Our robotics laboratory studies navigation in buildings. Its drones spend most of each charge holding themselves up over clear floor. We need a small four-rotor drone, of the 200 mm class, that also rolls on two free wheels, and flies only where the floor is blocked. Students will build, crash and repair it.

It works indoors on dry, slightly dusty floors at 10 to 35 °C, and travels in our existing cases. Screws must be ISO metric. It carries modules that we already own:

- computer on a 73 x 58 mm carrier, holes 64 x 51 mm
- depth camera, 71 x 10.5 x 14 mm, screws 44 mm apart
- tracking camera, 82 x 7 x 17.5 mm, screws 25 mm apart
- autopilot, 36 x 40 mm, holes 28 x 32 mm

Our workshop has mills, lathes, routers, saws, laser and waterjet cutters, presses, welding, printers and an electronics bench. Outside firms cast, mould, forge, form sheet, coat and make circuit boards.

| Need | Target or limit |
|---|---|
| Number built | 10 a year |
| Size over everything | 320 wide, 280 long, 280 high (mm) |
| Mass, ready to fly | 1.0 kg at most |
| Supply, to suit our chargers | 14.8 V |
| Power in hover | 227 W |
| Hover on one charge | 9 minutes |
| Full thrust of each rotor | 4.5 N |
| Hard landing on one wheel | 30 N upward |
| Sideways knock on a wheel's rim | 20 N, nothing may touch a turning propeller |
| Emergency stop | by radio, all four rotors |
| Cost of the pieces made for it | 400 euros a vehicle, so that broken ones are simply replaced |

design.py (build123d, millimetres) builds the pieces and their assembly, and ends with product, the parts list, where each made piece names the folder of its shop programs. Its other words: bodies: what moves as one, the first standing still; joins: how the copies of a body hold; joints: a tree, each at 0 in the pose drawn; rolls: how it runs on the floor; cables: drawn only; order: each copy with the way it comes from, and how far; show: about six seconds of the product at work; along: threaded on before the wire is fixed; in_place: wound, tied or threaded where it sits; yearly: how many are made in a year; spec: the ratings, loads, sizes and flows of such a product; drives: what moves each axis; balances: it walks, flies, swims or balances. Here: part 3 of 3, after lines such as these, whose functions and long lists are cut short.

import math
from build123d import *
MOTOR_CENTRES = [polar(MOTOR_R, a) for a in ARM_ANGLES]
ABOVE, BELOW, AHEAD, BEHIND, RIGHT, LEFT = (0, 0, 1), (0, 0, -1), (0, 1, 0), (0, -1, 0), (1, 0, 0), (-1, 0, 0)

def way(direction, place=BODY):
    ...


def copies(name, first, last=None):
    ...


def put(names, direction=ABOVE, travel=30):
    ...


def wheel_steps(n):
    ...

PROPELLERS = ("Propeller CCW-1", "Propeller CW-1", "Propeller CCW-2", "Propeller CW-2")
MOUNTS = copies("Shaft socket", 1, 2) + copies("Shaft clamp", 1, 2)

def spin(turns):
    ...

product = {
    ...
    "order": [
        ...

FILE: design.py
        put(copies("Board spacer", 1, 4), ABOVE, 10), put("@autopilot", ABOVE, 60), put(copies("Stack screw", 1, 4), ABOVE, 16),
        put("Signal plug-1", AHEAD, 10), put("Signal plug-2", BEHIND, 10), put(["Supply plug-1", "Receiver plug-1"], LEFT, 6), put("XT30 plug-1", RIGHT, 10), put("XT30 plug-2", LEFT, 10),
        *[step for n, mount in enumerate(MOUNTS, 1) for step in ({"group": f"mount {n}", "steps": [{"put": [mount]}, put(f"Dowel-{n}", BELOW, 8)]}, put(f"@mount {n}", ABOVE, 60))],
        put(copies("Foot screw", 1, 6), BELOW, 14),
        *[step for n, side in ((1, RIGHT), (2, LEFT)) for step in ({"group": f"shaft {n}", "steps": [{"put": [f"Shaft-{n}"]}, put(f"Stub axle-{n}", side, 20)]}, put(f"@shaft {n}", side, 60))],
        put(copies("Clamp screw", 1, 2), BELOW, 24),
        {"group": "tracking camera", "steps": [{"put": ["Tracking camera-1", *copies("Tracking lens", 1, 2)]}, put("Signal socket-6", AHEAD, 10)]},
        {"group": "tracking mount", "steps": [{"put": ["Tracking holder-1"]}, put(copies("Insert", 5, 8), BELOW, 8), put(copies("Damper", 1, 4), BELOW, 8),
                                              put("@tracking camera", AHEAD), put(copies("Tracking camera screw", 1, 2), BEHIND, 14)]},
        {"group": "lower frame", "steps": [{"put": ["Lower frame-1"]}, put("Battery pad-1", ABOVE, 10), put("@tracking mount"), put(copies("Holder screw", 5, 8), BELOW, 8)]},
        put("@lower frame", BELOW, 50), put(copies("Deck screw", 5, 10), BELOW, 10), put("Signal plug-6", ABOVE, 6),
        {"group": "depth card", "steps": [{"put": ["Depth card-1", "Card shield-1"]}, put("USB socket-1", BEHIND, 10)]},
        {"group": "depth mount", "steps": [{"put": ["Depth holder-1"]}, put(copies("Insert", 1, 2), BELOW, 8), put(["Depth camera-1", "Depth connector-1", *copies("Depth lens", 1, 3)], AHEAD, 20),
                                           put("@depth card", BEHIND, 15), put(copies("Depth camera screw", 1, 2), BEHIND, 14)]},
        {"group": "computer", "steps": [{"put": ["Computer carrier-1", "Computer module-1", "Computer cooler-1", "Computer fan-1"]},
                                        put(["XT30 socket-3", "USB socket-2", *copies("Signal socket", 4, 5)], BELOW, 10),
                                        put(copies("Computer hanger", 1, 4), ABOVE, 20), put(copies("Board screw", 11, 14), BELOW, 8)]},
        {"group": "receiver", "steps": [{"put": ["Receiver holder-1"]}, put(copies("Insert", 3, 4), ABOVE, 8), put(["Receiver-1", "Receiver lamp-1"], LEFT, 15), {"put": ["Receiver tie-1"], "in_place": "tied"}]},
        {"group": "deck", "steps": [{"put": ["Top deck-1"]}, put("@computer", BELOW), put(copies("Board screw", 15, 18), ABOVE, 8), put("@depth mount"), put(copies("Holder screw", 1, 2), BELOW, 8),
                                    put("@receiver", BELOW), put(copies("Holder screw", 3, 4), ABOVE, 8)]},
        put("@deck", ABOVE, 40), put(copies("Deck screw", 1, 4), ABOVE, 10),
        put(["Camera USB plug-1", "Computer USB plug-1", "USB ribbon-1"], RIGHT, 20), put("XT30 plug-3", RIGHT, 10), put("Signal plug-4", BEHIND, 10), put("Signal plug-5", AHEAD, 10),
        {"put": ["Feed tie-1"], "in_place": "tied"},
        *wheel_steps(0), *wheel_steps(1),
        {"put": ["Battery-1", "Battery tab cover-1"], "path": [[36, 0, 0], [130 * v for v in way(BEHIND)]]}, {"put": ["Battery strap-1"], "in_place": "tied"},
        put("Balance plug-1", BEHIND),
        *[{"put": [name], "path": [[7 * v for v in way(ABOVE)], [120 * v for v in way((0, y, 0))]]} for name, (_, y) in zip(PROPELLERS, MOTOR_CENTRES)],
        put(copies("Propeller screw", 1, 8), ABOVE, 14),
        put("XT60 plug-1", BEHIND),  # last, so that no rotor can start while the propellers go on
    ],
    "show": [
        {"move": spin(3), "seconds": 1},
        {"move": {**spin(12), "roll": 600}, "seconds": 2.8, "steady": True},
        {"move": {**spin(18), "roll": 800}, "seconds": 2},
    ],
    "spec": {"grams": 847.7, "size": [280, 250, 250], "volts": 14.8, "watts": 227, "run_hours": 0.15,
             "loads": [{"on": "Motor base-1", "newtons": 4.5, "way": way(ABOVE)}]},  # a rotor's full thrust; the four arms are alike
}
